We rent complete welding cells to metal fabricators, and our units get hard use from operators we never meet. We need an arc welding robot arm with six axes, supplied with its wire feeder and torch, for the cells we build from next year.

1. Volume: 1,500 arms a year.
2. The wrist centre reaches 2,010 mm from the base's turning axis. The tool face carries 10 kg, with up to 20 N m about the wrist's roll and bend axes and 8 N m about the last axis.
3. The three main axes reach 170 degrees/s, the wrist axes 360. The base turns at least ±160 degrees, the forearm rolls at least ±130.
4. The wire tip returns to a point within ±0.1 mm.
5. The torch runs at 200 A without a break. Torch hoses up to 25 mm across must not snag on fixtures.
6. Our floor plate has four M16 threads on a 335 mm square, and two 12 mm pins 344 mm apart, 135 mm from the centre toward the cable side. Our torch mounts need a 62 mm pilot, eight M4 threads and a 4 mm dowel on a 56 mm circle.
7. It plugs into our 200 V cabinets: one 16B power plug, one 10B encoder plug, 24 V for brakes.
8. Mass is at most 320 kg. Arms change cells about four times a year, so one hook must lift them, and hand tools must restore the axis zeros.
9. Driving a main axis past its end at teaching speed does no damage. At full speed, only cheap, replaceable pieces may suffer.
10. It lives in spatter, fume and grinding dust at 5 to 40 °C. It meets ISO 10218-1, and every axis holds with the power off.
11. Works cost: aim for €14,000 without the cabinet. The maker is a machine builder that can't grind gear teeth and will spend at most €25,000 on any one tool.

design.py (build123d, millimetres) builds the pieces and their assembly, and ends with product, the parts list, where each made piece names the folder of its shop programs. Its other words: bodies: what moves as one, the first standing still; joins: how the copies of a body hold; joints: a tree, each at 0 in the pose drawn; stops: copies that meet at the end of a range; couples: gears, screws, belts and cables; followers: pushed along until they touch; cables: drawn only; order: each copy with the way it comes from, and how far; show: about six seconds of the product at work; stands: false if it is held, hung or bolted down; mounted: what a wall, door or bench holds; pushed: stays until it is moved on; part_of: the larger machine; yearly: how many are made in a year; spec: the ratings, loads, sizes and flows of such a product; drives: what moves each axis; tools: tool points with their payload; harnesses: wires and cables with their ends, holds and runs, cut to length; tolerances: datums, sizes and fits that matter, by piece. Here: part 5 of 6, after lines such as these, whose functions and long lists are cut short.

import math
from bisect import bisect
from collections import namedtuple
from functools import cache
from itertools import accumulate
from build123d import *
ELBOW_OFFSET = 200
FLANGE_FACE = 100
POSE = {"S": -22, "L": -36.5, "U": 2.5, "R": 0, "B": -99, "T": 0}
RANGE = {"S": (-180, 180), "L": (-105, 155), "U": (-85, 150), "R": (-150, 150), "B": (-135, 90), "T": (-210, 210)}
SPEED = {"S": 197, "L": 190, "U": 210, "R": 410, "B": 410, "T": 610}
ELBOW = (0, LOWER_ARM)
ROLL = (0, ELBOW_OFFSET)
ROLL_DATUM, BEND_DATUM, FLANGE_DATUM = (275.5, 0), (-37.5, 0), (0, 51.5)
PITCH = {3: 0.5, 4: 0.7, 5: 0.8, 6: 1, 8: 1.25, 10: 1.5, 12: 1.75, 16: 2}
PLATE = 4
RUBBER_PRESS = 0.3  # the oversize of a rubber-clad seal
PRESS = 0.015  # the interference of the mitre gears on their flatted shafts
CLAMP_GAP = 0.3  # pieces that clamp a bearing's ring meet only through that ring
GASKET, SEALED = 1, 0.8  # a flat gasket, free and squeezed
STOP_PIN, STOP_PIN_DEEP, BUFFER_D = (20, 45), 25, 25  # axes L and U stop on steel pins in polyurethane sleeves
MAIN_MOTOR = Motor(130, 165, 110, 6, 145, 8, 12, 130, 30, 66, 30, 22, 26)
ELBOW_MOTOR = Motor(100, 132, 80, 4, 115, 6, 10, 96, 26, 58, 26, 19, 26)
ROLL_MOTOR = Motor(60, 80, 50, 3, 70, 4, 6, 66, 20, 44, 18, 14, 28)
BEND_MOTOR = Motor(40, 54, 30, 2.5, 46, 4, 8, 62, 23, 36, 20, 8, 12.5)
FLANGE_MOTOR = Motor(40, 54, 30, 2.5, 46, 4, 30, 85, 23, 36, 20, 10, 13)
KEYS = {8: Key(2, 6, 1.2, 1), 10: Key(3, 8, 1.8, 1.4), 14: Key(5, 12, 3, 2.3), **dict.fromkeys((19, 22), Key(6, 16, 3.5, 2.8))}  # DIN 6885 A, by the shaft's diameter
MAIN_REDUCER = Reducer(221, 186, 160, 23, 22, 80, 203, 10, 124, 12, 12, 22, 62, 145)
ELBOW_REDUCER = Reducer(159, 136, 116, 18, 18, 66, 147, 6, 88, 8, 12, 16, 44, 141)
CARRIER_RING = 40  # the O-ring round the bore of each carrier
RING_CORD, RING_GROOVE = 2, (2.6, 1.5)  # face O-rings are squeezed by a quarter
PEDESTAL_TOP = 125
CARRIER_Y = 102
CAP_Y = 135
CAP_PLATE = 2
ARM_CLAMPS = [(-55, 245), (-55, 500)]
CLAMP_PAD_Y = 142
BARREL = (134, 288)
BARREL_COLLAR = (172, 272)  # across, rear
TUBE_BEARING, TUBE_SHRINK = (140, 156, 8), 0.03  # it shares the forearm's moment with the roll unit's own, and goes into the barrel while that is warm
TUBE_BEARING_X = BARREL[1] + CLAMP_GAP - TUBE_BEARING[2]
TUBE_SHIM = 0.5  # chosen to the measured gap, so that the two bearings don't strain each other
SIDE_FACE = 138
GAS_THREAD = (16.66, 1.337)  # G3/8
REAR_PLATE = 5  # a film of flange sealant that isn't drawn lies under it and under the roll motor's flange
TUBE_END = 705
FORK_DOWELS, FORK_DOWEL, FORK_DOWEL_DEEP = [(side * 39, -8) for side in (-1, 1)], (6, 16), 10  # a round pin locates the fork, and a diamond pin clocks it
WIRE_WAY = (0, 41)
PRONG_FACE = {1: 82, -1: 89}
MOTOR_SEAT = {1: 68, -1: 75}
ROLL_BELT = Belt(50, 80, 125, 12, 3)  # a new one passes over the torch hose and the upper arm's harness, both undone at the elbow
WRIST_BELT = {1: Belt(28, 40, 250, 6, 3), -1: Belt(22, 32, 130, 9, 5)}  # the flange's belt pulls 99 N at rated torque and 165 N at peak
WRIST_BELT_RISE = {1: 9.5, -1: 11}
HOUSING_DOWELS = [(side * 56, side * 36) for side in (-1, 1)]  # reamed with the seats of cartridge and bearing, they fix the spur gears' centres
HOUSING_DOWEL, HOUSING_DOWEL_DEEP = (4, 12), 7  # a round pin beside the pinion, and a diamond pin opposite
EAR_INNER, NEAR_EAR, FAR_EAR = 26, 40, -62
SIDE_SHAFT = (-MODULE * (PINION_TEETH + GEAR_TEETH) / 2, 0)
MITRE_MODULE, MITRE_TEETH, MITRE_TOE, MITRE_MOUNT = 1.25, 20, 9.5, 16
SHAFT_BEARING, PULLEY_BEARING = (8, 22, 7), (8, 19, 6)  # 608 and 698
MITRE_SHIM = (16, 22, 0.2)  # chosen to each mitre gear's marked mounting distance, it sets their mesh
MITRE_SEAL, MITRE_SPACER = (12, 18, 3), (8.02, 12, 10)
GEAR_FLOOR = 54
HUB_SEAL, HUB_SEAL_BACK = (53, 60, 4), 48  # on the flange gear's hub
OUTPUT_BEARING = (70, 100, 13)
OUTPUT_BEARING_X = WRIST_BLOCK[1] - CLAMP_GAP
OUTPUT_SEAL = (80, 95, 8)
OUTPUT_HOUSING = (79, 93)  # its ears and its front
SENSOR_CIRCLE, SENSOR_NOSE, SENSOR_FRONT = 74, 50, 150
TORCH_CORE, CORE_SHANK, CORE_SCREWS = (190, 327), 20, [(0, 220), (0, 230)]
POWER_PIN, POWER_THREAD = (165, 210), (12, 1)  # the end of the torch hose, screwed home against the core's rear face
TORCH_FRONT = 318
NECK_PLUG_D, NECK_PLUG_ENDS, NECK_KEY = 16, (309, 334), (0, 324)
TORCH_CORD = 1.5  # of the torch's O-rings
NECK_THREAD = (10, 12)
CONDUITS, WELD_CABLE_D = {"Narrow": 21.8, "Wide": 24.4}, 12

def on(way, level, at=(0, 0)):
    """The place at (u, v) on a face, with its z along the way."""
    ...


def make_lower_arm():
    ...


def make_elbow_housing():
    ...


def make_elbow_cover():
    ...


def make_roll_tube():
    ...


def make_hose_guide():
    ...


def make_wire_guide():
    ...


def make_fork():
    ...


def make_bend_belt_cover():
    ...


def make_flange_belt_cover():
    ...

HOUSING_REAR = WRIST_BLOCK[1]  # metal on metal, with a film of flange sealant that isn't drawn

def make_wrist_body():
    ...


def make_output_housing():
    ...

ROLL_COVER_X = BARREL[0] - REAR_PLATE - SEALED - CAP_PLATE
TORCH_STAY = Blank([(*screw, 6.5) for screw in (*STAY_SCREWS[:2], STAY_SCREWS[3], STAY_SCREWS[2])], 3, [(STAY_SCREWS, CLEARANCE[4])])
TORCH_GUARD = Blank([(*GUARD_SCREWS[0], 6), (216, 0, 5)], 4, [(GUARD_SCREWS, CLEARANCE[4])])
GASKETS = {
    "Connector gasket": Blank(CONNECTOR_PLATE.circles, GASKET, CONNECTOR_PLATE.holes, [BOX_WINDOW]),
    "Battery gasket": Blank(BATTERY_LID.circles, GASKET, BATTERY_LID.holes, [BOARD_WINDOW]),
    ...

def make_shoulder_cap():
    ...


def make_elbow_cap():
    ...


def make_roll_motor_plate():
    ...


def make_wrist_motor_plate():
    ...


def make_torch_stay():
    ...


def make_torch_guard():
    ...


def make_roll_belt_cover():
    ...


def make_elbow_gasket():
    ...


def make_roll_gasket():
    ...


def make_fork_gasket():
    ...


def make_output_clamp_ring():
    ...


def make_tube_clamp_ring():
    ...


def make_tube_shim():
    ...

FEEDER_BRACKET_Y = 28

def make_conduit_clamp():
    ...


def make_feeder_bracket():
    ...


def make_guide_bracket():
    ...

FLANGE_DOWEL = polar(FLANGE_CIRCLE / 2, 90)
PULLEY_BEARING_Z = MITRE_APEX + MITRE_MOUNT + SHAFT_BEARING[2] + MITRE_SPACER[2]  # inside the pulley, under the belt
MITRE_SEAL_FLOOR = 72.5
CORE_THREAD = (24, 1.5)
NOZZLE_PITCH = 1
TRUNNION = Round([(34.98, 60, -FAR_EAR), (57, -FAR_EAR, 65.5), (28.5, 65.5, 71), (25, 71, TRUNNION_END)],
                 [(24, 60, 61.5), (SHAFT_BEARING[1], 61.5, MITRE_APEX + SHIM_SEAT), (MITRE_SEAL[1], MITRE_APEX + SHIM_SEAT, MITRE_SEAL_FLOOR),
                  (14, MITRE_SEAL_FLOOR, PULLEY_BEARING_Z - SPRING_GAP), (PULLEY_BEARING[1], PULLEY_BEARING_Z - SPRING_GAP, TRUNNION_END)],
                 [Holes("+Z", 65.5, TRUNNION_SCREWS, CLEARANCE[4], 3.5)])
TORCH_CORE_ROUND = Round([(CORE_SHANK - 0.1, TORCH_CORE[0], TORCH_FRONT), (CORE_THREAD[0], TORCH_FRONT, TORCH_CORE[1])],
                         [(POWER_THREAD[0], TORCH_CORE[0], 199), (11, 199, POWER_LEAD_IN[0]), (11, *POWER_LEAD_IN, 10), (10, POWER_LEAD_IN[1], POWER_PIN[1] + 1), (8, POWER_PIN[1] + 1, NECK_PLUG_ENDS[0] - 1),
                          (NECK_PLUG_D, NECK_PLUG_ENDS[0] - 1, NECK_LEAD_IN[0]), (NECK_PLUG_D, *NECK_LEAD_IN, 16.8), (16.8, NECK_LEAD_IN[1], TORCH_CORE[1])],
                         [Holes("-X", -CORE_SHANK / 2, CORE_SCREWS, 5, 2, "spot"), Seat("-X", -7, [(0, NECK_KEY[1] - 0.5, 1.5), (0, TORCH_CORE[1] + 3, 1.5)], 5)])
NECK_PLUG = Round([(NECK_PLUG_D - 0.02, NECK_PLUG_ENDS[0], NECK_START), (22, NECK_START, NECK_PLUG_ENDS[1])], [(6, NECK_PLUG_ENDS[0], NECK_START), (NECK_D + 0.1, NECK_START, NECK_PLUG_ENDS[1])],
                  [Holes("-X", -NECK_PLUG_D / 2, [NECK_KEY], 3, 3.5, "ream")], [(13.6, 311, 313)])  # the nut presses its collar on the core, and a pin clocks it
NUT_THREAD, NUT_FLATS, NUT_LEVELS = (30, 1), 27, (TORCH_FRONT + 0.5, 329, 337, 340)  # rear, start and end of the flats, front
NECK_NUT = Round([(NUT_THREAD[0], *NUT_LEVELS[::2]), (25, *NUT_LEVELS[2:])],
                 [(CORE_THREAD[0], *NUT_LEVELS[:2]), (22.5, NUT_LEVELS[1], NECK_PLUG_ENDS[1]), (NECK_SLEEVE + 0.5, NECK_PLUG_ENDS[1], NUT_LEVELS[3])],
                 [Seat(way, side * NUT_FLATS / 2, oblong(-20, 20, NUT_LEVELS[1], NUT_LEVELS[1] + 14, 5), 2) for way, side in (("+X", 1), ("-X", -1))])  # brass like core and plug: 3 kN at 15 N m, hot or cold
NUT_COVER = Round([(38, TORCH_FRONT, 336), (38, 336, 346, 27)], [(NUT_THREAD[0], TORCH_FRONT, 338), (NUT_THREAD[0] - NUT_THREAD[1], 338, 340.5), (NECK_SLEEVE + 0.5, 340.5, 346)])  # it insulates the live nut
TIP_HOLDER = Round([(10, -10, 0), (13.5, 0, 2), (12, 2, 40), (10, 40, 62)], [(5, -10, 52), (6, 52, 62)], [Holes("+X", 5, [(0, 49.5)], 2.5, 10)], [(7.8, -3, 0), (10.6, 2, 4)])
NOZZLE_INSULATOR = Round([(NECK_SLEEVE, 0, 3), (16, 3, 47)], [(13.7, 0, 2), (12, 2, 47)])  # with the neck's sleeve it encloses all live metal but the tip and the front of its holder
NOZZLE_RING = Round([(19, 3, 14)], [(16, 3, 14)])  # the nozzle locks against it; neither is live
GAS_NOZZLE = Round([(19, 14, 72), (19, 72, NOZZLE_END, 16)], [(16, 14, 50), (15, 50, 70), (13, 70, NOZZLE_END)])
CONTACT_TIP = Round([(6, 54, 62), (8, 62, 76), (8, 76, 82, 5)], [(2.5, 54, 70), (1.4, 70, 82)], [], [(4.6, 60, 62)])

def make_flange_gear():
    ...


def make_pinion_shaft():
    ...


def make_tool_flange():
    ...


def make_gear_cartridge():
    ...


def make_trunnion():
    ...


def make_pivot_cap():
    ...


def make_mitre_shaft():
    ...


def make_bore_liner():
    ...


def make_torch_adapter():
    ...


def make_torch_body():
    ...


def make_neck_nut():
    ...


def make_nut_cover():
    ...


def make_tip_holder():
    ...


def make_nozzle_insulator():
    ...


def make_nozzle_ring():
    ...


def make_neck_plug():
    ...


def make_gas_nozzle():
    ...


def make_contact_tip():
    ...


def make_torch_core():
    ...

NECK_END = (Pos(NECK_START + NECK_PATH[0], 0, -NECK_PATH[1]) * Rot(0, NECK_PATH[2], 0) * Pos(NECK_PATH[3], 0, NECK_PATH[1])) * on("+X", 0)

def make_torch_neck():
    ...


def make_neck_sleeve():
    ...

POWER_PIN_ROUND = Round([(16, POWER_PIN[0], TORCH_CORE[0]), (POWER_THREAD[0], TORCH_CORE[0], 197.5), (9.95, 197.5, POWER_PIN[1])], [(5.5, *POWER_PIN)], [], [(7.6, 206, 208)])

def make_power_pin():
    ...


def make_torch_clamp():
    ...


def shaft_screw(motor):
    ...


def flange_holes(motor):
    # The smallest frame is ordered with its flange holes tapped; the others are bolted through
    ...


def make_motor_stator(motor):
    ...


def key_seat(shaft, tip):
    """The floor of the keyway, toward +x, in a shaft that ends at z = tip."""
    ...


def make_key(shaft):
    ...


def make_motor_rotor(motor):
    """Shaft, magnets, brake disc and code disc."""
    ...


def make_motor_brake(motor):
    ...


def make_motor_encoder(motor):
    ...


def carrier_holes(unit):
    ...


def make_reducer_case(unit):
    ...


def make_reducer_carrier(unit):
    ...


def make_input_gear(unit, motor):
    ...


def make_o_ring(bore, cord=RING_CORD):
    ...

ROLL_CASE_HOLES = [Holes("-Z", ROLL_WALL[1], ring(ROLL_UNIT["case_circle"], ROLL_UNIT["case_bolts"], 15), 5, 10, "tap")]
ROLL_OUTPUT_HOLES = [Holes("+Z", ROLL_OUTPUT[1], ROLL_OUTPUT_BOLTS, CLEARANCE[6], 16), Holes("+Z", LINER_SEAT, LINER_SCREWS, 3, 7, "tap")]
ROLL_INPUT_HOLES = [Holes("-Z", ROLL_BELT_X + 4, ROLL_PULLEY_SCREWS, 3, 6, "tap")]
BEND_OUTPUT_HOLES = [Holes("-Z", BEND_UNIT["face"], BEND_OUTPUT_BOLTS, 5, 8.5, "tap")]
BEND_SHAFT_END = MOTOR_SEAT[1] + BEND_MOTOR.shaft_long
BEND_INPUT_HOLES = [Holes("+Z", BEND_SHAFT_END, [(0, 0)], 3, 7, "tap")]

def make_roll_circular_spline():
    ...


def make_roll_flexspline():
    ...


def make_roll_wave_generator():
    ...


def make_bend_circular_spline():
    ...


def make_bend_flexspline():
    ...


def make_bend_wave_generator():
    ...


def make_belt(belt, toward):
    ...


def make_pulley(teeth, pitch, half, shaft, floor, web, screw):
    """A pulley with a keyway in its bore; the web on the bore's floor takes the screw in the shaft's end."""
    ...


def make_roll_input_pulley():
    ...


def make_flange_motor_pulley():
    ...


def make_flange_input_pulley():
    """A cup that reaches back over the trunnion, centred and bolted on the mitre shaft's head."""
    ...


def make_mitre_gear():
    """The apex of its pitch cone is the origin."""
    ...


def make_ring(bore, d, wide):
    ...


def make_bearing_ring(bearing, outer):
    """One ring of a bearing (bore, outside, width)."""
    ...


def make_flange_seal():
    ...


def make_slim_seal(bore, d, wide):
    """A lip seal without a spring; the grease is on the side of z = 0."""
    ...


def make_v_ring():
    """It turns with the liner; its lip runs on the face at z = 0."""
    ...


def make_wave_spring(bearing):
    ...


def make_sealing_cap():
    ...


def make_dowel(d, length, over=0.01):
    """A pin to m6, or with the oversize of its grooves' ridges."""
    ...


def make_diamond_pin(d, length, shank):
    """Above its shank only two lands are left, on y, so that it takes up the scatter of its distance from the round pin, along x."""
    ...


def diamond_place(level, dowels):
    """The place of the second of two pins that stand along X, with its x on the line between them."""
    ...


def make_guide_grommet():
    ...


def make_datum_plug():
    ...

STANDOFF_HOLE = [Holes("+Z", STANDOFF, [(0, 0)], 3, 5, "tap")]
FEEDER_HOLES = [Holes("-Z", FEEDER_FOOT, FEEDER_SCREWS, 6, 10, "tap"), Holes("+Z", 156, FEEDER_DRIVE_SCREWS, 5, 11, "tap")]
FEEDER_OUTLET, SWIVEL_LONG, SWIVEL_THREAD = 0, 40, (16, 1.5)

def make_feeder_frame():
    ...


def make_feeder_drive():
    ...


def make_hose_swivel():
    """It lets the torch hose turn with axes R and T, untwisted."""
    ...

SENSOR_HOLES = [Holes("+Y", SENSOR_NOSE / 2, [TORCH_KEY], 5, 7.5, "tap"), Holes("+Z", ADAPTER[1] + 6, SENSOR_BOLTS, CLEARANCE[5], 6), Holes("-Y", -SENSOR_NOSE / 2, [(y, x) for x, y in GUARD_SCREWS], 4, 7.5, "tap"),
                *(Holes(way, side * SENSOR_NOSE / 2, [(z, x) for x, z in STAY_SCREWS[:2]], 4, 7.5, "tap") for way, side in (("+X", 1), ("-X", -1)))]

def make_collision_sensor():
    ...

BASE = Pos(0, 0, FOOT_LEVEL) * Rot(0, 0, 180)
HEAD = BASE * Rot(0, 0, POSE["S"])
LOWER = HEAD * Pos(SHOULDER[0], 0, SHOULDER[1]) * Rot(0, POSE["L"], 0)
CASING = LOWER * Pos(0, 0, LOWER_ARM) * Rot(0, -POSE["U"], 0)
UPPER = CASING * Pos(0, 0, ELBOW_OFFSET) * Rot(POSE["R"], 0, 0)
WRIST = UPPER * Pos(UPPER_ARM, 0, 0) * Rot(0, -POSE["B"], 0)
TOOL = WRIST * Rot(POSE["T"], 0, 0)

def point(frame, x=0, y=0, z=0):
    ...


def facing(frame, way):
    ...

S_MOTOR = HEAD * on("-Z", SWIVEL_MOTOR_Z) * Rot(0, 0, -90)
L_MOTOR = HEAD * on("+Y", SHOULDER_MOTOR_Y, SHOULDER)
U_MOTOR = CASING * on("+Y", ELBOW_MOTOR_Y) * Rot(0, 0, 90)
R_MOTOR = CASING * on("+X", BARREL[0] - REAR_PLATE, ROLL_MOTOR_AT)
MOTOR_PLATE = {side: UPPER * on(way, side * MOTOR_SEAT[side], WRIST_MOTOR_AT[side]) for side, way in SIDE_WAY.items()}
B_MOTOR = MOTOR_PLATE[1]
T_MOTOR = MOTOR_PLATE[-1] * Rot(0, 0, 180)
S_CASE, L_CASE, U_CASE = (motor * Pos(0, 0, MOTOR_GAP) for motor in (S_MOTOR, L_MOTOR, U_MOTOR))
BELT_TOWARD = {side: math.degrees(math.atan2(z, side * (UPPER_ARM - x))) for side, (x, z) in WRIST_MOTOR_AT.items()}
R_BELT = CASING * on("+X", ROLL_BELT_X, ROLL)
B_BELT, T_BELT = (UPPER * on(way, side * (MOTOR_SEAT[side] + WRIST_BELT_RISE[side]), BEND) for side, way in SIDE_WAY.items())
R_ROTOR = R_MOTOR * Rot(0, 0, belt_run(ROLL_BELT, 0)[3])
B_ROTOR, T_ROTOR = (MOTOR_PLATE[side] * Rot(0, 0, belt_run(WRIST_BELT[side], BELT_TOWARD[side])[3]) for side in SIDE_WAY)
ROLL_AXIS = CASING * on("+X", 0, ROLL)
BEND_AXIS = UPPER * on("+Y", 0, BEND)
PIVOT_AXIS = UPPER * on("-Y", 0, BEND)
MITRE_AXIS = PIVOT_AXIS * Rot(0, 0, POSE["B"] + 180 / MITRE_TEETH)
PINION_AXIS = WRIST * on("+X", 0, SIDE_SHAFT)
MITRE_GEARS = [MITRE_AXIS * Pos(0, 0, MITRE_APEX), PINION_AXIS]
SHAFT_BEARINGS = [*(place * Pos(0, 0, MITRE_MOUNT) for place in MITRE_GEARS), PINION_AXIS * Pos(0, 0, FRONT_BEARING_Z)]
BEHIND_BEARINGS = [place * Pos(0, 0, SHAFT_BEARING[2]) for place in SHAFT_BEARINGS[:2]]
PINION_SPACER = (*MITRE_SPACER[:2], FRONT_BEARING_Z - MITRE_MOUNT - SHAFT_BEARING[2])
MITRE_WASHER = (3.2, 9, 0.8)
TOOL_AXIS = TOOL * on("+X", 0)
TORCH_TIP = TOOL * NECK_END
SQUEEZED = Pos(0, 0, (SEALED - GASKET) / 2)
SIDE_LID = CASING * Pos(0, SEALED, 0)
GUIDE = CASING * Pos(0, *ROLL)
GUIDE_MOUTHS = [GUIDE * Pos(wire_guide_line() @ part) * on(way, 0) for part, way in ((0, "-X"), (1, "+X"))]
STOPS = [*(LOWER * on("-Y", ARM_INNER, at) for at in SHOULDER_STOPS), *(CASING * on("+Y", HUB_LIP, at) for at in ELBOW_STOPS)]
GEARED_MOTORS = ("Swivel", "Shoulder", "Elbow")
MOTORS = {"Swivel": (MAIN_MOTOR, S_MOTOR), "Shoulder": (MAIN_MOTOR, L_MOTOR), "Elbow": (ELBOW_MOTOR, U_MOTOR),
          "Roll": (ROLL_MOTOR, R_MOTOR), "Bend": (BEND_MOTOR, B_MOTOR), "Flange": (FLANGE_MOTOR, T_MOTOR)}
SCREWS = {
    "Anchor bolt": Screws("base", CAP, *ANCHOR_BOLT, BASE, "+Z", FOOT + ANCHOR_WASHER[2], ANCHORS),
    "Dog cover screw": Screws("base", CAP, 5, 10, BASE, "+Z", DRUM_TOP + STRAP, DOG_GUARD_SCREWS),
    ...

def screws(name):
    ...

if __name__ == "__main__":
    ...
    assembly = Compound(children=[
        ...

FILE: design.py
        *[place * Pos(0, 0, RING_GROOVE[1] / 2) * make_o_ring(CARRIER_RING) for place in (BASE * on("-Z", PEDESTAL_TOP), LOWER * on("+Y", CARRIER_Y), LOWER * on("+Y", CARRIER_Y, ELBOW))],  # Carrier O-ring
        *[place * make_motor_stator(MAIN_MOTOR) for place in (S_MOTOR, L_MOTOR)],  # Main stator
        *[place * make_motor_rotor(MAIN_MOTOR) for place in (S_MOTOR, L_MOTOR)],  # Main rotor
        *[place * make_motor_brake(MAIN_MOTOR) for place in (S_MOTOR, L_MOTOR)],  # Main brake
        *[place * make_motor_encoder(MAIN_MOTOR) for place in (S_MOTOR, L_MOTOR)],  # Main encoder
        LOWER * make_lower_arm(),  # Lower arm-1
        LOWER * on("-Y", CAP_Y + CAP_PLATE) * make_shoulder_cap(),  # Shoulder cap-1
        LOWER * on("-Y", CAP_Y + CAP_PLATE, ELBOW) * make_elbow_cap(),  # Elbow cap-1
        *[place * Pos(0, 0, -STOP_PIN_DEEP) * make_dowel(*STOP_PIN, 0.08) for place in STOPS],  # Stop pin
        *[place * make_ring(STOP_PIN[0] - RUBBER_PRESS, BUFFER_D, STOP_PIN[1] - STOP_PIN_DEEP) for place in STOPS],  # Buffer
        *[LOWER * on("+Y", CLAMP_PAD_Y, at) * make_conduit_clamp() for at in ARM_CLAMPS],  # Conduit clamp
        CASING * make_elbow_housing(),  # Elbow housing-1
        SIDE_LID * on("-Y", SIDE_FACE) * SQUEEZED * make_elbow_gasket(),  # Elbow gasket-1
        SIDE_LID * make_elbow_cover(),  # Elbow cover-1
        U_CASE * make_reducer_case(ELBOW_REDUCER),  # Elbow reducer case-1
        LOWER * on("+Y", CARRIER_Y - ELBOW_REDUCER.long, ELBOW) * make_reducer_carrier(ELBOW_REDUCER),  # Elbow reducer carrier-1
        U_CASE * make_input_gear(ELBOW_REDUCER, ELBOW_MOTOR),  # Elbow input gear-1
        U_CASE * Pos(0, 0, 9.35) * make_o_ring(ELBOW_REDUCER.body_d - 3),  # Elbow O-ring-1
        U_MOTOR * Pos(0, 0, RING_GROOVE[1] / 2) * make_o_ring(ELBOW_MOTOR.pilot),  # Elbow motor O-ring-1
        U_MOTOR * make_motor_stator(ELBOW_MOTOR),  # Elbow stator-1
        U_MOTOR * make_motor_rotor(ELBOW_MOTOR),  # Elbow rotor-1
        *[place * key_seat(motor.shaft, motor.shaft_long) * make_key(MAIN_MOTOR.shaft) for motor, place in map(MOTORS.get, GEARED_MOTORS)],  # Motor key
        U_MOTOR * make_motor_brake(ELBOW_MOTOR),  # Elbow brake-1
        U_MOTOR * make_motor_encoder(ELBOW_MOTOR),  # Elbow encoder-1
        R_MOTOR * make_motor_stator(ROLL_MOTOR),  # Roll stator-1
        R_ROTOR * make_motor_rotor(ROLL_MOTOR),  # Roll rotor-1
        R_ROTOR * key_seat(ROLL_MOTOR.shaft, ROLL_MOTOR.shaft_long) * make_key(ROLL_MOTOR.shaft),  # Roll key-1
        R_MOTOR * make_motor_brake(ROLL_MOTOR),  # Roll brake-1
        R_MOTOR * make_motor_encoder(ROLL_MOTOR),  # Roll encoder-1
        B_MOTOR * make_motor_stator(BEND_MOTOR),  # Bend stator-1
        B_ROTOR * make_motor_rotor(BEND_MOTOR),  # Bend rotor-1
        *[place * key_seat(BEND_MOTOR.shaft, tip) * make_key(BEND_MOTOR.shaft) for place, tip in ((B_ROTOR, BEND_MOTOR.shaft_long), (BEND_AXIS, BEND_SHAFT_END))],  # Bend key
        B_MOTOR * make_motor_brake(BEND_MOTOR),  # Bend brake-1
        B_MOTOR * make_motor_encoder(BEND_MOTOR),  # Bend encoder-1
        T_MOTOR * make_motor_stator(FLANGE_MOTOR),  # Flange stator-1
        T_ROTOR * make_motor_rotor(FLANGE_MOTOR),  # Flange rotor-1
        T_ROTOR * key_seat(FLANGE_MOTOR.shaft, FLANGE_MOTOR.shaft_long) * make_key(FLANGE_MOTOR.shaft),  # Flange key-1
        T_MOTOR * make_motor_brake(FLANGE_MOTOR),  # Flange brake-1
        T_MOTOR * make_motor_encoder(FLANGE_MOTOR),  # Flange encoder-1
        CASING * on("+X", BARREL[0] - REAR_PLATE) * make_roll_motor_plate(),  # Roll motor plate-1
        CASING * on("+X", ROLL_COVER_X + CAP_PLATE) * SQUEEZED * make_roll_gasket(),  # Roll gasket-1
        CASING * on("+X", ROLL_COVER_X) * make_roll_belt_cover(),  # Roll belt cover-1
        UPPER * on("+X", ROLL_COVER_X) * make_v_ring(),  # Liner seal-1
        ROLL_AXIS * Pos(0, 0, TUBE_BEARING_X) * make_bearing_ring(TUBE_BEARING, True),  # Tube bearing outer ring-1
        ROLL_AXIS * Pos(0, 0, TUBE_BEARING_X - TUBE_SHIM) * make_tube_shim(),  # Tube shim-1
        ROLL_AXIS * Pos(0, 0, BARREL[1] + CLAMP_GAP) * make_tube_clamp_ring(),  # Tube clamp ring-1
        CASING * on("+Z", ELBOW_OFFSET + BARREL_COLLAR[0] / 2, ROLL_DATUM) * make_datum_plug(),  # Datum plug-1
        UPPER * on("+X", TUBE_BEARING_X) * make_bearing_ring((TUBE_BEARING[0] - 2 * PRESS, *TUBE_BEARING[1:]), False),  # Tube bearing inner ring-1
        ROLL_AXIS * make_roll_circular_spline(),  # Roll circular spline-1
        UPPER * on("+X", 0) * make_roll_flexspline(),  # Roll flexspline-1
        ROLL_AXIS * make_roll_wave_generator(),  # Roll wave generator-1
        R_ROTOR * Pos(0, 0, ROLL_MOTOR.shaft_long - 5) * make_pulley(ROLL_BELT.small, ROLL_BELT.pitch, 8, ROLL_MOTOR.shaft, 5, 3, 4),  # Roll motor pulley-1
        R_BELT * make_roll_input_pulley(),  # Roll input pulley-1
        R_BELT * make_belt(ROLL_BELT, 0),  # Roll belt-1
        CASING * Pos(0, FEEDER_BRACKET_Y, 0) * make_feeder_bracket(),  # Feeder bracket-1
        CASING * make_feeder_frame(),  # Feeder frame-1
        CASING * make_feeder_drive(),  # Feeder drive-1
        CASING * on("+X", FEEDER_OUTLET, ROLL) * make_hose_swivel(),  # Hose swivel-1
        UPPER * make_roll_tube(),  # Roll tube-1
        UPPER * on("+X", 0) * make_bore_liner(),  # Bore liner-1
        UPPER * on("+X", 0) * make_hose_guide(),  # Hose guide-1
        GUIDE * make_wire_guide(),  # Wire guide-1
        GUIDE * make_guide_bracket(),  # Guide bracket-1
        *[place * make_guide_grommet() for place in GUIDE_MOUTHS],  # Guide grommet
        UPPER * make_fork(),  # Fork-1
        UPPER * on("+X", TUBE_END - FORK_DOWEL_DEEP, FORK_DOWELS[0]) * make_dowel(*FORK_DOWEL),  # Fork dowel-1

        UPPER * diamond_place(TUBE_END - FORK_DOWEL_DEEP, FORK_DOWELS) * make_diamond_pin(*FORK_DOWEL, FORK_DOWEL_DEEP),  # Fork diamond pin-1
        UPPER * on("+X", TUBE_END + 1, WIRE_WAY) * make_ring(8.5, 18.1, 11),  # Wire bush-1
        *[UPPER * on("-Y", y) * SQUEEZED * make_fork_gasket() for y in (PRONG_FACE[1] + SEALED, -PRONG_FACE[-1])],  # Fork gasket
        UPPER * Pos(0, SEALED, 0) * make_bend_belt_cover(),  # Bend belt cover-1
        UPPER * Pos(0, -SEALED, 0) * make_flange_belt_cover(),  # Flange belt cover-1
        *[place * make_wrist_motor_plate() for place in MOTOR_PLATE.values()],  # Wrist motor plate
        B_ROTOR * Pos(0, 0, WRIST_BELT_RISE[1]) * make_pulley(WRIST_BELT[1].small, WRIST_BELT[1].pitch, 4.5, BEND_MOTOR.shaft, 3, 1.5, 3),  # Wrist motor pulley-1
        T_ROTOR * Pos(0, 0, WRIST_BELT_RISE[-1]) * make_flange_motor_pulley(),  # Flange motor pulley-1
        B_BELT * make_pulley(WRIST_BELT[1].large, WRIST_BELT[1].pitch, 4.5, BEND_MOTOR.shaft, 3, 1.5, 3),  # Wrist input pulley-1
        MITRE_AXIS * Pos(0, 0, MOTOR_SEAT[-1] + WRIST_BELT_RISE[-1]) * make_flange_input_pulley(),  # Flange input pulley-1
        B_BELT * make_belt(WRIST_BELT[1], BELT_TOWARD[1]),  # Bend belt-1
        T_BELT * make_belt(WRIST_BELT[-1], BELT_TOWARD[-1]),  # Flange belt-1
        BEND_AXIS * make_bend_circular_spline(),  # Bend circular spline-1
        WRIST * on("+Y", 0) * make_bend_flexspline(),  # Bend flexspline-1
        BEND_AXIS * make_bend_wave_generator(),  # Bend wave generator-1
        PIVOT_AXIS * make_pivot_cap(),  # Pivot cap-1
        PIVOT_AXIS * Pos(0, 0, TRUNNION.outside[-1][1]) * make_ring(28.86, 37, 7),  # Pivot bearing outer ring-1
        PIVOT_AXIS * Pos(0, 0, TRUNNION.outside[-1][1]) * make_ring(25, 28.8, 7),  # Pivot bearing inner ring-1
        WRIST * make_wrist_body(),  # Wrist body-1
        WRIST * on("-Y", 0) * make_trunnion(),  # Trunnion-1
        WRIST * on("+Y", -EAR_INNER - 5.5) * make_sealing_cap(),  # Sealing cap-1
        MITRE_AXIS * make_mitre_shaft(),  # Mitre shaft-1
        *[place * make_mitre_gear() for place in MITRE_GEARS],  # Mitre gear
        *[place * on("-Z", MITRE_TOE) * make_ring(*MITRE_WASHER) for place in MITRE_GEARS],  # Mitre washer
        *[place * make_bearing_ring(SHAFT_BEARING, True) for place in SHAFT_BEARINGS],  # Shaft bearing outer ring
        *[place * make_bearing_ring(SHAFT_BEARING, False) for place in SHAFT_BEARINGS],  # Shaft bearing inner ring
        MITRE_AXIS * Pos(0, 0, PULLEY_BEARING_Z) * make_bearing_ring(PULLEY_BEARING, True),  # Pulley bearing outer ring-1
        MITRE_AXIS * Pos(0, 0, PULLEY_BEARING_Z) * make_bearing_ring(PULLEY_BEARING, False),  # Pulley bearing inner ring-1
        *[place * make_ring(*MITRE_SHIM) for place in BEHIND_BEARINGS],  # Mitre shim
        BEHIND_BEARINGS[0] * make_ring(*MITRE_SPACER),  # Mitre spacer-1
        BEHIND_BEARINGS[1] * make_ring(*PINION_SPACER),  # Pinion spacer-1
        MITRE_AXIS * Pos(0, 0, PULLEY_BEARING_Z) * make_wave_spring(PULLEY_BEARING),  # Mitre wave washer-1
        SHAFT_BEARINGS[2] * make_wave_spring(SHAFT_BEARING),  # Pinion wave washer-1
        MITRE_AXIS * Pos(0, 0, MITRE_SEAL_FLOOR - MITRE_SEAL[2]) * make_slim_seal(*MITRE_SEAL),  # Mitre seal-1
        WRIST * on("-X", GEAR_FLOOR) * make_slim_seal(*HUB_SEAL),  # Hub seal-1
        WRIST * on("+X", 0, SIDE_SHAFT) * make_gear_cartridge(),  # Gear cartridge-1
        PINION_AXIS * make_pinion_shaft(),  # Pinion shaft-1
        WRIST * on("+X", HOUSING_REAR - HOUSING_DOWEL_DEEP, HOUSING_DOWELS[0]) * make_dowel(*HOUSING_DOWEL),  # Housing dowel-1
        WRIST * diamond_place(HOUSING_REAR - HOUSING_DOWEL_DEEP, HOUSING_DOWELS) * make_diamond_pin(*HOUSING_DOWEL, HOUSING_DOWEL_DEEP),  # Housing diamond pin-1
        WRIST * on("-X", OUTPUT_BEARING_X) * make_output_clamp_ring(),  # Output clamp ring-1
        WRIST * make_output_housing(),  # Output housing-1
        WRIST * on("+X", OUTPUT_BEARING_X) * make_ring(84.26, *OUTPUT_BEARING[1:]),  # Output bearing outer ring-1
        TOOL * on("+X", OUTPUT_BEARING_X) * make_ring(OUTPUT_BEARING[0], 84.2, OUTPUT_BEARING[2]),  # Output bearing inner ring-1
        WRIST * on("+X", OUTPUT_HOUSING[1] - OUTPUT_SEAL[2]) * make_flange_seal(),  # Flange seal-1
        TOOL_AXIS * make_tool_flange(),  # Tool flange-1
        TOOL_AXIS * make_flange_gear(),  # Flange gear-1
        TOOL_AXIS * make_torch_adapter(),  # Torch adapter-1
        TOOL_AXIS * make_collision_sensor(),  # Collision sensor-1
        TOOL_AXIS * make_torch_body(),  # Torch body-1
        TOOL_AXIS * make_torch_core(),  # Torch core-1
        TOOL_AXIS * make_power_pin(),  # Power pin-1
        TOOL_AXIS * Pos(0, 0, sum(POWER_PIN_ROUND.reliefs[0][1:]) / 2) * make_o_ring(7.5, TORCH_CORD),  # Power pin O-ring-1
        TOOL_AXIS * make_neck_plug(),  # Neck plug-1
        TOOL_AXIS * Pos(0, 0, sum(NECK_PLUG.reliefs[0][1:]) / 2) * make_o_ring(13.5, TORCH_CORD),  # Neck O-ring-1
        TOOL_AXIS * on("-X", -4.5, NECK_KEY) * make_dowel(3, 6),  # Neck key-1
        TOOL_AXIS * make_torch_clamp(),  # Torch clamp-1
        TOOL_AXIS * make_neck_nut(),  # Neck nut-1
        TOOL_AXIS * make_nut_cover(),  # Nut cover-1
        TOOL * on("+X", FLANGE_FACE - 6, FLANGE_DOWEL) * make_dowel(4, 12),  # Flange dowel-1
        *[TOOL * on("-Y", y) * make_torch_stay() for y in (SENSOR_NOSE / 2 + TORCH_STAY.thick, -SENSOR_NOSE / 2)],  # Torch stay
        TOOL * on("+Z", -SENSOR_NOSE / 2 - TORCH_GUARD.thick) * make_torch_guard(),  # Torch guard-1
        TOOL * make_torch_neck(),  # Torch neck-1
        TOOL * make_neck_sleeve(),  # Neck sleeve-1
        TORCH_TIP * make_tip_holder(),  # Tip holder-1
        TORCH_TIP * make_nozzle_insulator(),  # Nozzle insulator-1
        TORCH_TIP * make_nozzle_ring(),  # Nozzle ring-1
        TORCH_TIP * make_gas_nozzle(),  # Gas nozzle-1
        TORCH_TIP * make_contact_tip(),  # Contact tip-1
        *screws("Anchor bolt"),  # Anchor bolt
        *screws("Dog cover screw"),  # Dog cover screw
        *screws("Swivel carrier bolt"),  # Swivel carrier bolt
        *screws("Base tie bar screw"),  # Base tie bar screw
        *screws("Connector plate screw"),  # Connector plate screw
        *screws("Socket screw"),  # Socket screw
        *screws("Board screw"),  # Board screw
        *screws("Battery lid screw"),  # Battery lid screw
        *screws("Swivel case bolt"),  # Swivel case bolt
        *screws("Head tie bar screw"),  # Head tie bar screw
        *screws("Comb screw"),  # Comb screw
        *screws("Swivel grease plug"),  # Swivel grease plug
        *screws("Swivel motor bolt"),  # Swivel motor bolt
        *screws("Swivel gear screw"),  # Swivel gear screw
        *screws("Shoulder case bolt"),  # Shoulder case bolt
        *screws("Shoulder grease plug"),  # Shoulder grease plug
        *screws("Shoulder motor bolt"),  # Shoulder motor bolt
        *screws("Shoulder gear screw"),  # Shoulder gear screw
        *screws("Head cover screw"),  # Head cover screw
        *screws("Motor guard screw"),  # Motor guard screw
        *screws("Shoulder carrier bolt"),  # Shoulder carrier bolt
        *screws("Elbow carrier bolt"),  # Elbow carrier bolt
        *screws("Grease outlet plug"),  # Grease outlet plug
        *screws("Hub cover screw"),  # Hub cover screw
        *screws("Conduit clamp screw"),  # Conduit clamp screw
        *screws("Elbow case bolt"),  # Elbow case bolt
        *screws("Elbow grease plug"),  # Elbow grease plug
        *screws("Elbow motor bolt"),  # Elbow motor bolt
        *screws("Elbow gear screw"),  # Elbow gear screw
        *screws("Roll case bolt"),  # Roll case bolt
        *screws("Tube clamp screw"),  # Tube clamp screw
        *screws("Roll plate screw"),  # Roll plate screw
        *screws("Roll cover screw"),  # Roll cover screw
        *screws("Guide screw"),  # Guide screw
        *screws("Roll motor bolt"),  # Roll motor bolt
        *screws("Roll rotor screw"),  # Roll rotor screw
        *screws("Roll pulley screw"),  # Roll pulley screw
        *screws("Elbow cover screw"),  # Elbow cover screw
        *screws("Feeder bracket screw"),  # Feeder bracket screw
        *screws("Feeder screw"),  # Feeder screw
        *screws("Feeder drive screw"),  # Feeder drive screw
        *screws("Roll output bolt"),  # Roll output bolt
        *screws("Liner screw"),  # Liner screw
        *screws("Fork bolt"),  # Fork bolt
        *screws("Bend case bolt"),  # Bend case bolt
        *screws("Pivot cap screw"),  # Pivot cap screw
        *screws("Bend motor bolt"),  # Bend motor bolt
        *screws("Flange motor bolt"),  # Flange motor bolt
        *screws("Bend plate screw"),  # Bend plate screw
        *screws("Flange plate screw"),  # Flange plate screw
        *screws("Bend cover screw"),  # Bend cover screw
        *screws("Flange cover screw"),  # Flange cover screw
        *screws("Bend rotor screw"),  # Bend rotor screw
        *screws("Flange rotor screw"),  # Flange rotor screw
        *screws("Bend input screw"),  # Bend input screw
        *screws("Mitre shaft screw"),  # Mitre shaft screw
        *screws("Driving mitre screw"),  # Driving mitre screw
        *screws("Driven mitre screw"),  # Driven mitre screw
        *screws("Bend output bolt"),  # Bend output bolt
        *screws("Trunnion screw"),  # Trunnion screw
        *screws("Cartridge screw"),  # Cartridge screw
        *screws("Output clamp screw"),  # Output clamp screw
        *screws("Output housing screw"),  # Output housing screw
        *screws("Gear filler plug"),  # Gear filler plug
        *screws("Gear drain plug"),  # Gear drain plug
        *screws("Mitre filler plug"),  # Mitre filler plug
        *screws("Mitre drain plug"),  # Mitre drain plug
        *screws("Flange gear screw"),  # Flange gear screw
        *screws("Adapter screw"),  # Adapter screw
        *screws("Sensor screw"),  # Sensor screw
        *screws("Core set screw"),  # Core set screw
        *screws("Torch set screw"),  # Torch set screw
        *screws("Near stay screw"),  # Near stay screw
        *screws("Far stay screw"),  # Far stay screw
        *screws("Torch guard screw"),  # Torch guard screw
        *screws("Pinch screw"),  # Pinch screw
    ])


# Pieces

BLUE = "#1f6fc2 paint"


def made(material, finish, *names):
    return {name: {"folder": name.lower().replace(" ", "_"), "material": material, "finish": finish} for name in names}


def bought(name, grams, material="steel", finish="steel", **more):
    return {"bought": name, "grams": grams, "material": material, "finish": finish, **more}


def thread(male, d, pitch, place, z0, z1):
    return {"male": male, "d": d, "pitch": pitch, "from": point(place, z=z0), "to": point(place, z=z1)}


def fine_thread(male, d, z0, z1):
    return thread(male, d, NOZZLE_PITCH, Pos(), z0, z1)


def tapped(cuts):
    return [thread(False, cut.d, PITCH[cut.d], on(cut.way, cut.level, at), 0, -cut.deep) for cut in cuts if cut.kind == "tap" for at in cut.points]


def stud(d, pitch, length):
    return [thread(True, d, pitch, Pos(), 0, -length)]


def o_ring(bore, cord=RING_CORD, rubber="NBR"):
    return {"bought": f"ORING {bore}x{cord}", "material": f"rubber {rubber}"}


def servo(name, motor, rating, grams):
    unit = f"AC servo motor 200 V {rating}, with 24 V spring brake and absolute encoder"
    return {f"{name} stator": bought(unit, 0.6 * grams, finish="black paint", threads=tapped(flange_holes(motor))),
            f"{name} rotor": bought(unit, 0.22 * grams, threads=tapped(shaft_screw(motor))),
            f"{name} brake": bought(unit, 0.15 * grams, finish="black paint"),
            f"{name} encoder": bought(unit, 0.03 * grams, "PBT-GF30", "black plastic")}


def parallel_key(motor, grams):
    side, length, *_ = KEYS[motor.shaft]
    return bought(f"parallel key DIN 6885 A, {side} x {side} x {length}", grams, "steel C45")


def cycloidal(name, reducer, torque, grams):
    unit = f"cycloidal reducer {torque} N m, {reducer.ratio} to 1, with main bearings and input gear"
    return {f"{name} reducer case": bought(unit, 0.38 * grams),
            f"{name} reducer carrier": bought(unit, 0.61 * grams, threads=tapped(carrier_holes(reducer))),
            f"{name} input gear": bought(unit, 0.01 * grams),
            f"{name} O-ring": o_ring(reducer.body_d - 3)}


def timing_belt(belt, grams):
    return bought(f"timing belt round-tooth {belt.pitch} mm, {belt.wide} wide, endless, {belt.teeth * belt.pitch} long, {belt.teeth} teeth", grams, "rubber", "black rubber", flexible=True)


def timing_pulley(belt, wheel, bore, *more):
    return bought(f"timing pulley round-tooth {belt.pitch} mm, {belt[wheel]} teeth, bore with {bore}", *more)


ROLL_REDUCER = "strain wave reducer, large hollow unit 32, bore 55, 50 to 1, 76 N m, with crossed roller bearing"
BEND_REDUCER = "strain wave reducer, flat unit 20, 50 to 1, 25 N m, with crossed roller bearing"
CROSSED_ROLLER = "crossed roller bearing 70 x 100 x 13, split outer ring, 27.7 kN"
SLIM_ROLLER = "slim crossed roller bearing 140 x 156 x 8, one-piece rings, sealed, 18 kN static"
FEEDER = "four-roll wire feeder 24 V 80 W with gas valve and insulated foot"
PIECES = {
    **made("ductile iron", BLUE, "Base", "Head", "Lower arm"),
    **made("aluminium A356", BLUE, "Elbow housing", "Elbow cover", "Roll tube", "Fork", "Bend belt cover", "Flange belt cover", "Wrist body", "Output housing"),
    **made("mild steel S235", BLUE, "Connector plate", "Head cover", "Motor guard", "Shoulder cap", "Elbow cap", "Roll motor plate", "Feeder bracket", "Battery lid", "Roll belt cover", "Dog guard"),
    **made("structural steel S355", BLUE, "Stop dog", "Tube clamp ring"),
    **made("structural steel S355", "steel", "Output clamp ring"),
    **made("steel DC01", "steel", "Tube shim"),
    **made("mild steel S235", "zinc steel", "Wrist motor plate", "Conduit clamp", "Tie bar"),
    **made("alloy steel 42CrMo4", "steel", "Tool flange", "Flange gear", "Pinion shaft", "Mitre shaft"),
    **made("steel C45", "steel", "Gear cartridge", "Trunnion", "Pivot cap"),
    **made("aluminium 6061-T6", "aluminium", "Torch adapter", "Torch clamp", "Torch stay", "Torch guard", "Hose guide"),
    **made("stainless steel 304", "steel", "Wire guide", "Guide bracket"),
    **made("acetal (POM)", "black plastic", "Bore liner"),
    **made("phenolic laminate", "black plastic", "Torch body", "Nut cover"),
    **made("brass C360", "brass", "Torch core", "Neck plug", "Neck nut", "Tip holder", "Nozzle ring"),
    **made("copper", "copper", "Torch neck"),
    **made("copper", "blackened steel", "Gas nozzle"),
    **made("copper", "copper", "Contact tip"),
    **made("PP", "white plastic", "Loop trough", "Loop comb"),
    **made("rubber NBR", "black rubber", *GASKETS),
    **made("FR4", "green plastic", "Battery board"),
    **servo("Main", MAIN_MOTOR, "3 kW, 9.5 N m, 16 A, to 5000 rpm", 10500),  # 171 V of back EMF at the top speed of S
    **servo("Elbow", ELBOW_MOTOR, "1 kW, 3.2 N m, to 6000 rpm", 5200),
    **servo("Roll", ROLL_MOTOR, "400 W, 1.27 N m, to 6000 rpm, sealed to IP67", 1700),
    **servo("Bend", BEND_MOTOR, "150 W, 0.48 N m, to 6000 rpm", 750),
    **servo("Flange", FLANGE_MOTOR, "100 W, 0.32 N m, to 6000 rpm, 7 to 1 precision gearhead", 900),
    **cycloidal("Main", MAIN_REDUCER, 1225, 13900),
    **cycloidal("Elbow", ELBOW_REDUCER, 412, 6300),
    "Motor key": parallel_key(MAIN_MOTOR, 4),
    "Roll key": parallel_key(ROLL_MOTOR, 2),
    "Bend key": parallel_key(BEND_MOTOR, 0.2),
    "Flange key": parallel_key(FLANGE_MOTOR, 0.5),
    "Carrier O-ring": o_ring(CARRIER_RING),
    "Main motor O-ring": o_ring(MAIN_MOTOR.pilot),
    "Elbow motor O-ring": o_ring(ELBOW_MOTOR.pilot),
    "Roll circular spline": bought(ROLL_REDUCER, 1100, threads=tapped(ROLL_CASE_HOLES)),
    "Roll flexspline": bought(ROLL_REDUCER, 1900, threads=tapped(ROLL_OUTPUT_HOLES)),
    "Roll wave generator": bought(ROLL_REDUCER, 660, threads=tapped(ROLL_INPUT_HOLES)),
    "Bend circular spline": bought(BEND_REDUCER, 370),
    "Bend flexspline": bought(BEND_REDUCER, 200, threads=tapped(BEND_OUTPUT_HOLES)),
    "Bend wave generator": bought(BEND_REDUCER, 100, threads=tapped(BEND_INPUT_HOLES)),
    "Roll belt": timing_belt(ROLL_BELT, 10),
    "Bend belt": timing_belt(WRIST_BELT[1], 10),
    "Flange belt": timing_belt(WRIST_BELT[-1], 22),
    "Roll motor pulley": timing_pulley(ROLL_BELT, 0, "keyway", 70, "aluminium 6061-T6", "aluminium"),
    "Roll input pulley": timing_pulley(ROLL_BELT, 1, "bolt circle", 65, "aluminium 6061-T6", "aluminium"),
    "Wrist motor pulley": timing_pulley(WRIST_BELT[1], 0, "keyway", 34, "steel C45"),
    "Wrist input pulley": timing_pulley(WRIST_BELT[1], 1, "keyway", 72, "steel C45"),
    "Flange motor pulley": timing_pulley(WRIST_BELT[-1], 0, "keyway", 68, "steel C45"),
    "Flange input pulley": timing_pulley(WRIST_BELT[-1], 1, "pilot and bolt circle", 42, "aluminium 6061-T6", "aluminium"),
    "Mitre gear": bought("mitre gear of a lapped pair, module 1.25, 20 teeth, case-hardened, bore 8 with flat, for a press fit", 14),
    "Mitre shim": bought("shim ring DIN 988, 16 x 22 x 0.2", 0.3),
    "Mitre spacer": bought("hardened and ground inner ring 8 x 12 x 10", 5, "bearing steel", "ground steel"),
    "Pinion spacer": bought("ground spacer sleeve 8 x 12 x 24", 12),
    "Mitre wave washer": bought("wave washer for bearings 19 across, free height 1.6, 40 N as fitted", 0.2, "spring steel", flexible=True),
    "Pinion wave washer": bought("wave washer for bearings 22 across, free height 1.6, 50 N as fitted", 0.25, "spring steel", flexible=True),
    "Mitre seal": bought("slim shaft seal 12 x 18 x 3", 1, "rubber NBR", "black rubber"),
    "Hub seal": bought("slim shaft seal 53 x 60 x 4", 4, "rubber NBR", "black rubber"),
    "Liner seal": bought("V-ring seal V-50S", 9, "rubber NBR", "black rubber"),
    "Tube bearing outer ring": bought(SLIM_ROLLER, 120, "bearing steel", "ground steel"),
    "Tube bearing inner ring": bought(SLIM_ROLLER, 85, "bearing steel", "ground steel"),
    "Mitre washer": bought("wide washer ISO 7093, 3.2 x 9 x 0.8", 0.35),
    "Output bearing outer ring": bought(CROSSED_ROLLER, 200, "bearing steel", "ground steel"),
    "Output bearing inner ring": bought(CROSSED_ROLLER, 150, "bearing steel", "ground steel"),
    "Pivot bearing outer ring": {"bought": "BEARING 6805"},
    "Pivot bearing inner ring": {"bought": "BEARING 6805"},
    "Shaft bearing outer ring": {"bought": "BEARING 608"},  # at most 390 N at the flange's rated torque: 20,000 hours at top speed
    "Shaft bearing inner ring": {"bought": "BEARING 608"},
    "Pulley bearing outer ring": {"bought": "BEARING 698"},
    "Pulley bearing inner ring": {"bought": "BEARING 698"},
    "Flange seal": bought("shaft seal 80 x 95 x 8", 18, "rubber NBR", "black rubber"),
    "Sealing cap": bought("bore sealing cap 35 x 4", 6, "rubber NBR", "black rubber"),
    "Wire bush": bought("slit cable bush 18 x 8.5", 3, "rubber NBR", "black rubber"),
    "Guide grommet": bought("cable end sleeve for tube 12, opening 8.5", 1.5, "rubber NBR", "black rubber"),
    "Buffer": bought("polyurethane rubber sleeve 20 x 25 x 20, 90 Shore A, blue", 4, "TPU", BLUE.replace("paint", "plastic")),
    "Dog buffer": bought("polyurethane rubber buffer 16 x 12, 90 Shore A", 3, "TPU", "black rubber"),
    "Glide tape": bought("self-adhesive polyamide glide tape 140 x 0.5", 69, "PA6", "white plastic", flexible=True),
    "Anchor washer": {"bought": "ISO7089 M16", "finish": "blackened steel"},
    "Dog pivot": bought("shoulder screw ISO 7379, 12 x 16, M10", 40, finish="blackened steel", threads=stud(10, 1.5, 16)),
    "Stop pin": bought("grooved pin ISO 8740, 20 x 45", 110, finish=BLUE),
    "Fork dowel": {"bought": "ISO2338 6x16"},
    "Flange dowel": {"bought": "ISO2338 4x12"},
    "Housing dowel": {"bought": "ISO2338 4x12"},
    "Fork diamond pin": bought("diamond locating pin 6 m6 x 16, hardened, straight shank 10 long", 3),
    "Housing diamond pin": bought("diamond locating pin 4 m6 x 12, hardened, straight shank 7 long", 1),
    "Neck key": {"bought": "ISO2338 3x6"},
    "Neck O-ring": o_ring(13.5, TORCH_CORD, "FKM"),
    "Neck sleeve": bought("glass-braided silicone insulating sleeve 14 x 2, 260 C", 13, "silicone", "black rubber"),
    "Nozzle insulator": bought("threaded nozzle insulator for welding torches, glass-mica ceramic, 600 C", 11, "ceramic", "dark grey plastic"),
    "Power pin": bought("crimped power pin of a torch hose, 350 A, M12 x 1, with gas spigot", 50, "brass C360", "brass", threads=[thread(True, *POWER_THREAD, Pos(), *POWER_PIN_ROUND.outside[1][1:])]),
    "Power pin O-ring": o_ring(7.5, TORCH_CORD, "FKM"),
    "Hose swivel": bought("insulated rotary power connection for a torch hose, 350 A, gas-tight, endless", 190, "brass C360", "black plastic", threads=stud(*SWIVEL_THREAD, 12)),
    "Terminal boot": bought("insulating terminal boot for an M8 lug and 50 mm2 cable", 8, "silicone", "black rubber"),
    "Standoff": bought("hexagon standoff M3 x 8, male and female", 2, "brass C360", "brass", threads=stud(3, 0.5, PLATE) + tapped(STANDOFF_HOLE)),
    "Earth stud": bought("double-ended earth stud M6, with toothed washers", 13, "brass C360", "brass", threads=stud(6, 1, PLATE + 14)),
    "Earth nut": {"bought": "ISO4032 M6"},
    "Cable eye": bought("polyamide screw-in cable eye M8, opening 20", 9, "PA6", "black plastic", threads=stud(8, 1.25, 13)),
    "Datum plug": bought("rubber blanking plug for a 4 mm hole", 0.2, "rubber NBR", "black rubber"),
    "Main socket": bought("heavy-duty bulkhead socket 16B, 40 contacts and leading PE, 500 V 16 A", 230, "aluminium A380", "grey paint"),
    "Encoder socket": bought("heavy-duty bulkhead socket 10B, 42 contacts, 250 V 10 A", 180, "aluminium A380", "grey paint"),
    "Drain fitting": bought("bulkhead push-in fitting G3/8, hose 10", 30, "brass C360", "nickel", threads=stud(*GAS_THREAD, 12)),
    "Drain plug": bought("push-in blanking plug 10", 3, "PA6", "black plastic"),
    "User socket": bought("sealed push-pull panel socket, 14 contacts, thread M20", 35, "brass C360", "nickel", threads=stud(20, 1.5, 10)),
    "Gas port": bought("bulkhead push-in fitting G3/8, hose 8", 30, "brass C360", "nickel", threads=stud(*GAS_THREAD, 12)),
    "Weld socket": bought("insulated welding panel socket 350 A, stud M8", 130, "brass C360", "black plastic", threads=stud(25, 1.5, 10)),
    "Weld bushing": bought("insulated feed-through terminal 350 A, studs M8", 45, "brass C360", "black plastic", threads=stud(20, 1.5, 16)),
    **{f"{size} conduit gland": bought(f"gland M25 for conduit {d} across", 14, "PA6", "black plastic", threads=stud(25, 1.5, 8)) for size, d in CONDUITS.items()},
    "Cable gland": bought("split cable gland M20", 9, "PA6", "black plastic", threads=stud(20, 1.5, 7)),
    "Roll gland": bought("split cable gland M25", 14, "PA6", "black plastic", threads=stud(25, 1.5, 7)),
    "Power gland": bought("split cable gland M32", 24, "PA6", "black plastic", threads=stud(32, 1.5, 8)),
    "Eye nut": {"bought": "ISO4032 M8"},
    "Large lock nut": bought("lock nut M25 x 1.5", 8, "brass C360", "nickel", threads=[thread(False, 25, 1.5, Pos(), 0, 3.5)]),
    "Small lock nut": bought("lock nut M20 x 1.5", 5, "brass C360", "nickel", threads=[thread(False, 20, 1.5, Pos(), 0, 3)]),
    "Feeder frame": bought(FEEDER, 1100, "aluminium A380", "aluminium", threads=tapped(FEEDER_HOLES)),
    "Feeder drive": bought(FEEDER, 2400, finish="black paint", threads=[thread(False, *SWIVEL_THREAD, on("+X", FEEDER_OUTLET, ROLL), 0, -15)]),
    "Collision sensor": bought("hollow torch collision sensor 24 V, one break contact", 450, "aluminium 6061-T6", "aluminium", threads=tapped(SENSOR_HOLES)),
    **{name: {"bought": f"{row.standard} M{row.d}x{row.length}", "finish": BLUE if "cover" in name or name in ("Motor guard screw", "Tube clamp screw") else "blackened steel"} for name, row in SCREWS.items()},
}
PIECES["Anchor bolt"]["hosted"] = True
PIECES["Torch core"]["threads"] = [thread(True, *CORE_THREAD, Pos(), TORCH_CORE[1], TORCH_FRONT), thread(False, *POWER_THREAD, Pos(), *TORCH_CORE_ROUND.bore[0][1:])]
PIECES["Neck nut"]["threads"] = [thread(False, *CORE_THREAD, Pos(), *NECK_NUT.bore[0][1:]), thread(True, *NUT_THREAD, Pos(), *NECK_NUT.outside[0][1:])]
PIECES["Nut cover"]["threads"] = [thread(False, *NUT_THREAD, Pos(), *NUT_COVER.bore[0][1:])]
PIECES["Torch neck"]["threads"] = [thread(False, 10, 1.5, NECK_END, 0, -NECK_THREAD[1])]
PIECES["Tip holder"]["threads"] = [thread(True, 10, 1.5, Pos(), *TIP_HOLDER.outside[0][1:]), thread(False, 6, 1, Pos(), *TIP_HOLDER.bore[1][1:]), fine_thread(True, *TIP_HOLDER.outside[2])]
PIECES["Nozzle insulator"]["threads"] = [fine_thread(False, *NOZZLE_INSULATOR.bore[1]), fine_thread(True, *NOZZLE_INSULATOR.outside[1])]
PIECES["Gas nozzle"]["threads"] = [fine_thread(False, *GAS_NOZZLE.bore[0])]
PIECES["Nozzle ring"]["threads"] = [fine_thread(False, *NOZZLE_RING.bore[0])]
PIECES["Contact tip"]["threads"] = [thread(True, 6, 1, Pos(), *CONTACT_TIP.outside[0][1:])]


# Bodies and joints

def copies(*names):
    """A name without a number stands for all screws of that name, or for the only copy."""
    return [copy for name in names for copy in ([name] if name[-1].isdigit() else numbered(name, *range(1, len(SCREWS[name].points) + 1 if name in SCREWS else 2)))]


def numbered(name, *numbers):
    return [f"{name}-{number}" for number in numbers]


def conduit_glands(number):
    return [f"{size} conduit gland-{number}" for size in CONDUITS]


def motor_body(name, number=1):
    return [f"{name} {part}-{number}" for part in ("stator", "brake", "encoder")]


BODIES = {
    "base": ["Base"],
    "stop dog": ["Stop dog"],
    "head": ["Head", "Head cover", "Head gasket", "Motor guard", "Tie bar-2", "Loop comb", "Cable eye", "Eye nut", "Weld bushing", "Terminal boot-1", "Cable gland", "Power gland",
             *conduit_glands(1), *motor_body("Main"), *motor_body("Main", 2),
             *(copy for name in ("Main reducer case", "Main O-ring", "Main motor O-ring", "Large lock nut", "Small lock nut") for copy in numbered(name, 1, 2))],
    "swivel rotor": ["Main rotor-1", "Motor key-1", "Main input gear-1"],
    "shoulder rotor": ["Main rotor-2", "Motor key-2", "Main input gear-2"],
    "lower arm": ["Lower arm", "Main reducer carrier-2", "Elbow reducer carrier", "Shoulder cap", "Elbow cap", *numbered("Carrier O-ring", 2, 3),
                  *(copy for name in ("Conduit clamp", "Stop pin", "Buffer") for copy in numbered(name, 1, 2))],
    "elbow": ["Elbow housing", "Elbow cover", "Elbow reducer case", "Elbow O-ring", "Elbow motor O-ring", *motor_body("Elbow"), *motor_body("Roll"), "Roll motor plate", "Roll circular spline", "Roll belt",
              "Feeder bracket", "Feeder frame", "Feeder drive", "Hose swivel", "Terminal boot-2", "User socket-2", "Roll gland", "Elbow gasket", "Roll gasket", "Roll belt cover", "Tube bearing outer ring",
              "Tube shim", "Tube clamp ring", "Datum plug", "Wire guide", "Guide bracket", *numbered("Guide grommet", 1, 2),
              *conduit_glands(2), *(copy for name in ("Gas port", "Stop pin", "Buffer") for copy in numbered(name, 3, 4))],
    "elbow rotor": ["Elbow rotor", "Motor key-3", "Elbow input gear"],
    "roll rotor": ["Roll rotor", "Roll key", "Roll motor pulley"],
    "roll input": ["Roll wave generator", "Roll input pulley"],
    "upper arm": ["Roll tube", "Roll flexspline", "Bore liner", "Hose guide", "Fork", "Wire bush", "Bend belt cover", "Flange belt cover", *motor_body("Bend"), *motor_body("Flange"), "Bend belt", "Flange belt",
                  "Bend circular spline", "Pivot cap", "Pivot bearing outer ring", "Tube bearing inner ring", "Liner seal",
                  "Fork dowel", "Fork diamond pin", *(copy for name in ("Wrist motor plate", "Fork gasket") for copy in numbered(name, 1, 2))],
    "bend rotor": ["Bend rotor", "Bend key-1", "Wrist motor pulley-1"],
    "flange rotor": ["Flange rotor", "Flange key", "Flange motor pulley"],

    "bend input": ["Bend wave generator", "Bend key-2", "Wrist input pulley-1"],
    "wrist": ["Wrist body", "Bend flexspline", "Trunnion", "Pivot bearing inner ring", "Sealing cap", "Gear cartridge", "Output housing", "Output bearing outer ring", "Flange seal",
              "Hub seal", "Mitre seal", "Output clamp ring", "Pulley bearing outer ring", "Mitre wave washer", "Pinion wave washer",
              "Housing dowel", "Housing diamond pin", *numbered("Mitre shim", 1, 2), *numbered("Shaft bearing outer ring", 1, 2, 3)],
    "mitre shaft": ["Mitre shaft", "Mitre gear-1", "Mitre washer-1", "Flange input pulley", "Mitre spacer", "Shaft bearing inner ring-1", "Pulley bearing inner ring"],
    "pinion shaft": ["Pinion shaft", "Mitre gear-2", "Mitre washer-2", "Pinion spacer", *numbered("Shaft bearing inner ring", 2, 3)],
    "flange": ["Tool flange", "Flange gear", "Output bearing inner ring", "Flange dowel", "Torch adapter", "Collision sensor", "Torch body", "Torch core", "Torch clamp", "Neck nut", "Nut cover", "Torch guard",
               "Power pin", "Power pin O-ring", "Neck plug", "Neck O-ring", "Neck key", "Neck sleeve", "Torch neck", "Tip holder", "Nozzle insulator", "Nozzle ring", "Gas nozzle", "Contact tip",
               *numbered("Torch stay", 1, 2)],
}


def hinge(name, parent, child, frame, way="+Z", **more):
    if name in RANGE:
        more["range"] = [limit - POSE[name] for limit in RANGE[name]]
    return {"name": name, "type": "hinge", "on": parent, "moves": child, "at": point(frame), "axis": facing(frame, way), **more}


def geared(follows, drive, ratio, *between, **more):
    return {"follows": follows, "drive": drive, "ratio": ratio, "between": copies(*between), **more}


def belted(follows, drive, belt, *between):
    return {"follows": follows, "drive": drive, "between": copies(*between), "belt": f"{belt}-1"}


def drive(joint, name, number, rated, peak, **more):
    return {"joint": joint, "by": [f"{name} stator-{number}", f"{name} rotor-{number}"], "rated": rated, "peak": peak, "speed": SPEED[joint], "brake": True, **more}


def move(seconds, *angles, **more):
    return {"move": {name: angle - POSE[name] for name, angle in zip(POSE, angles)}, "seconds": seconds, **more}


# Order of assembly

def first(*names):
    return {"put": copies(*names)}


def put(frame, way, travel, *names):
    return {"put": [names[0]] if names[0][0] == "@" else copies(*names), "from": facing(frame, way), "travel": travel}


def slide_in(frame, name, *moves):
    """The way in takes several moves (way, travel), listed from the place outward."""
    return {"put": [name] if name[0] == "@" else copies(name), "path": [list(Vector(facing(frame, way)) * travel) for way, travel in moves]}


def screw_in(*names):
    return [put(SCREWS[name].frame, SCREWS[name].way, SCREWS[name].length + 2, name) for name in names]


def screw_in_from_aside(name, lift):
    """Upright screws under an overhang come in from the rear quarter."""
    row = SCREWS[name]
    places = [(row.frame * on(row.way, row.level, at)).position for at in row.points]
    return [{"put": [copy], "path": [[0, 0, lift], list((Vector(at.X, at.Y).normalized() + Vector(facing(HEAD, "-X"))) * 400)]} for copy, at in zip(copies(name), places)]


def group(name, *steps):
    return {"group": name, "steps": list(steps)}


def wind(name):
    return {"put": copies(name), "in_place": "wound"}


def main_motor(axis, name, number):
    place = MOTORS[axis][1]
    return group(f"{axis} motor", first(*motor_body(name, number), f"{name} rotor-{number}"), put(place, "+X", 10, f"Motor key-{GEARED_MOTORS.index(axis) + 1}"),
                 put(place, "+Z", 30, f"{name} motor O-ring-{number}", f"{name} input gear-{number}"), *screw_in(f"{axis} gear screw"))


def belt_motor(axis, place, plate, pulley):
    return group(f"{axis} motor", first(*motor_body(axis), f"{axis} rotor"), put(place, "+X", 10, f"{axis} key"), put(place, "+Z", 40, plate), *screw_in(f"{axis} motor bolt"),
                 put(place, "+Z", 30, pulley), *screw_in(f"{axis} rotor screw"))
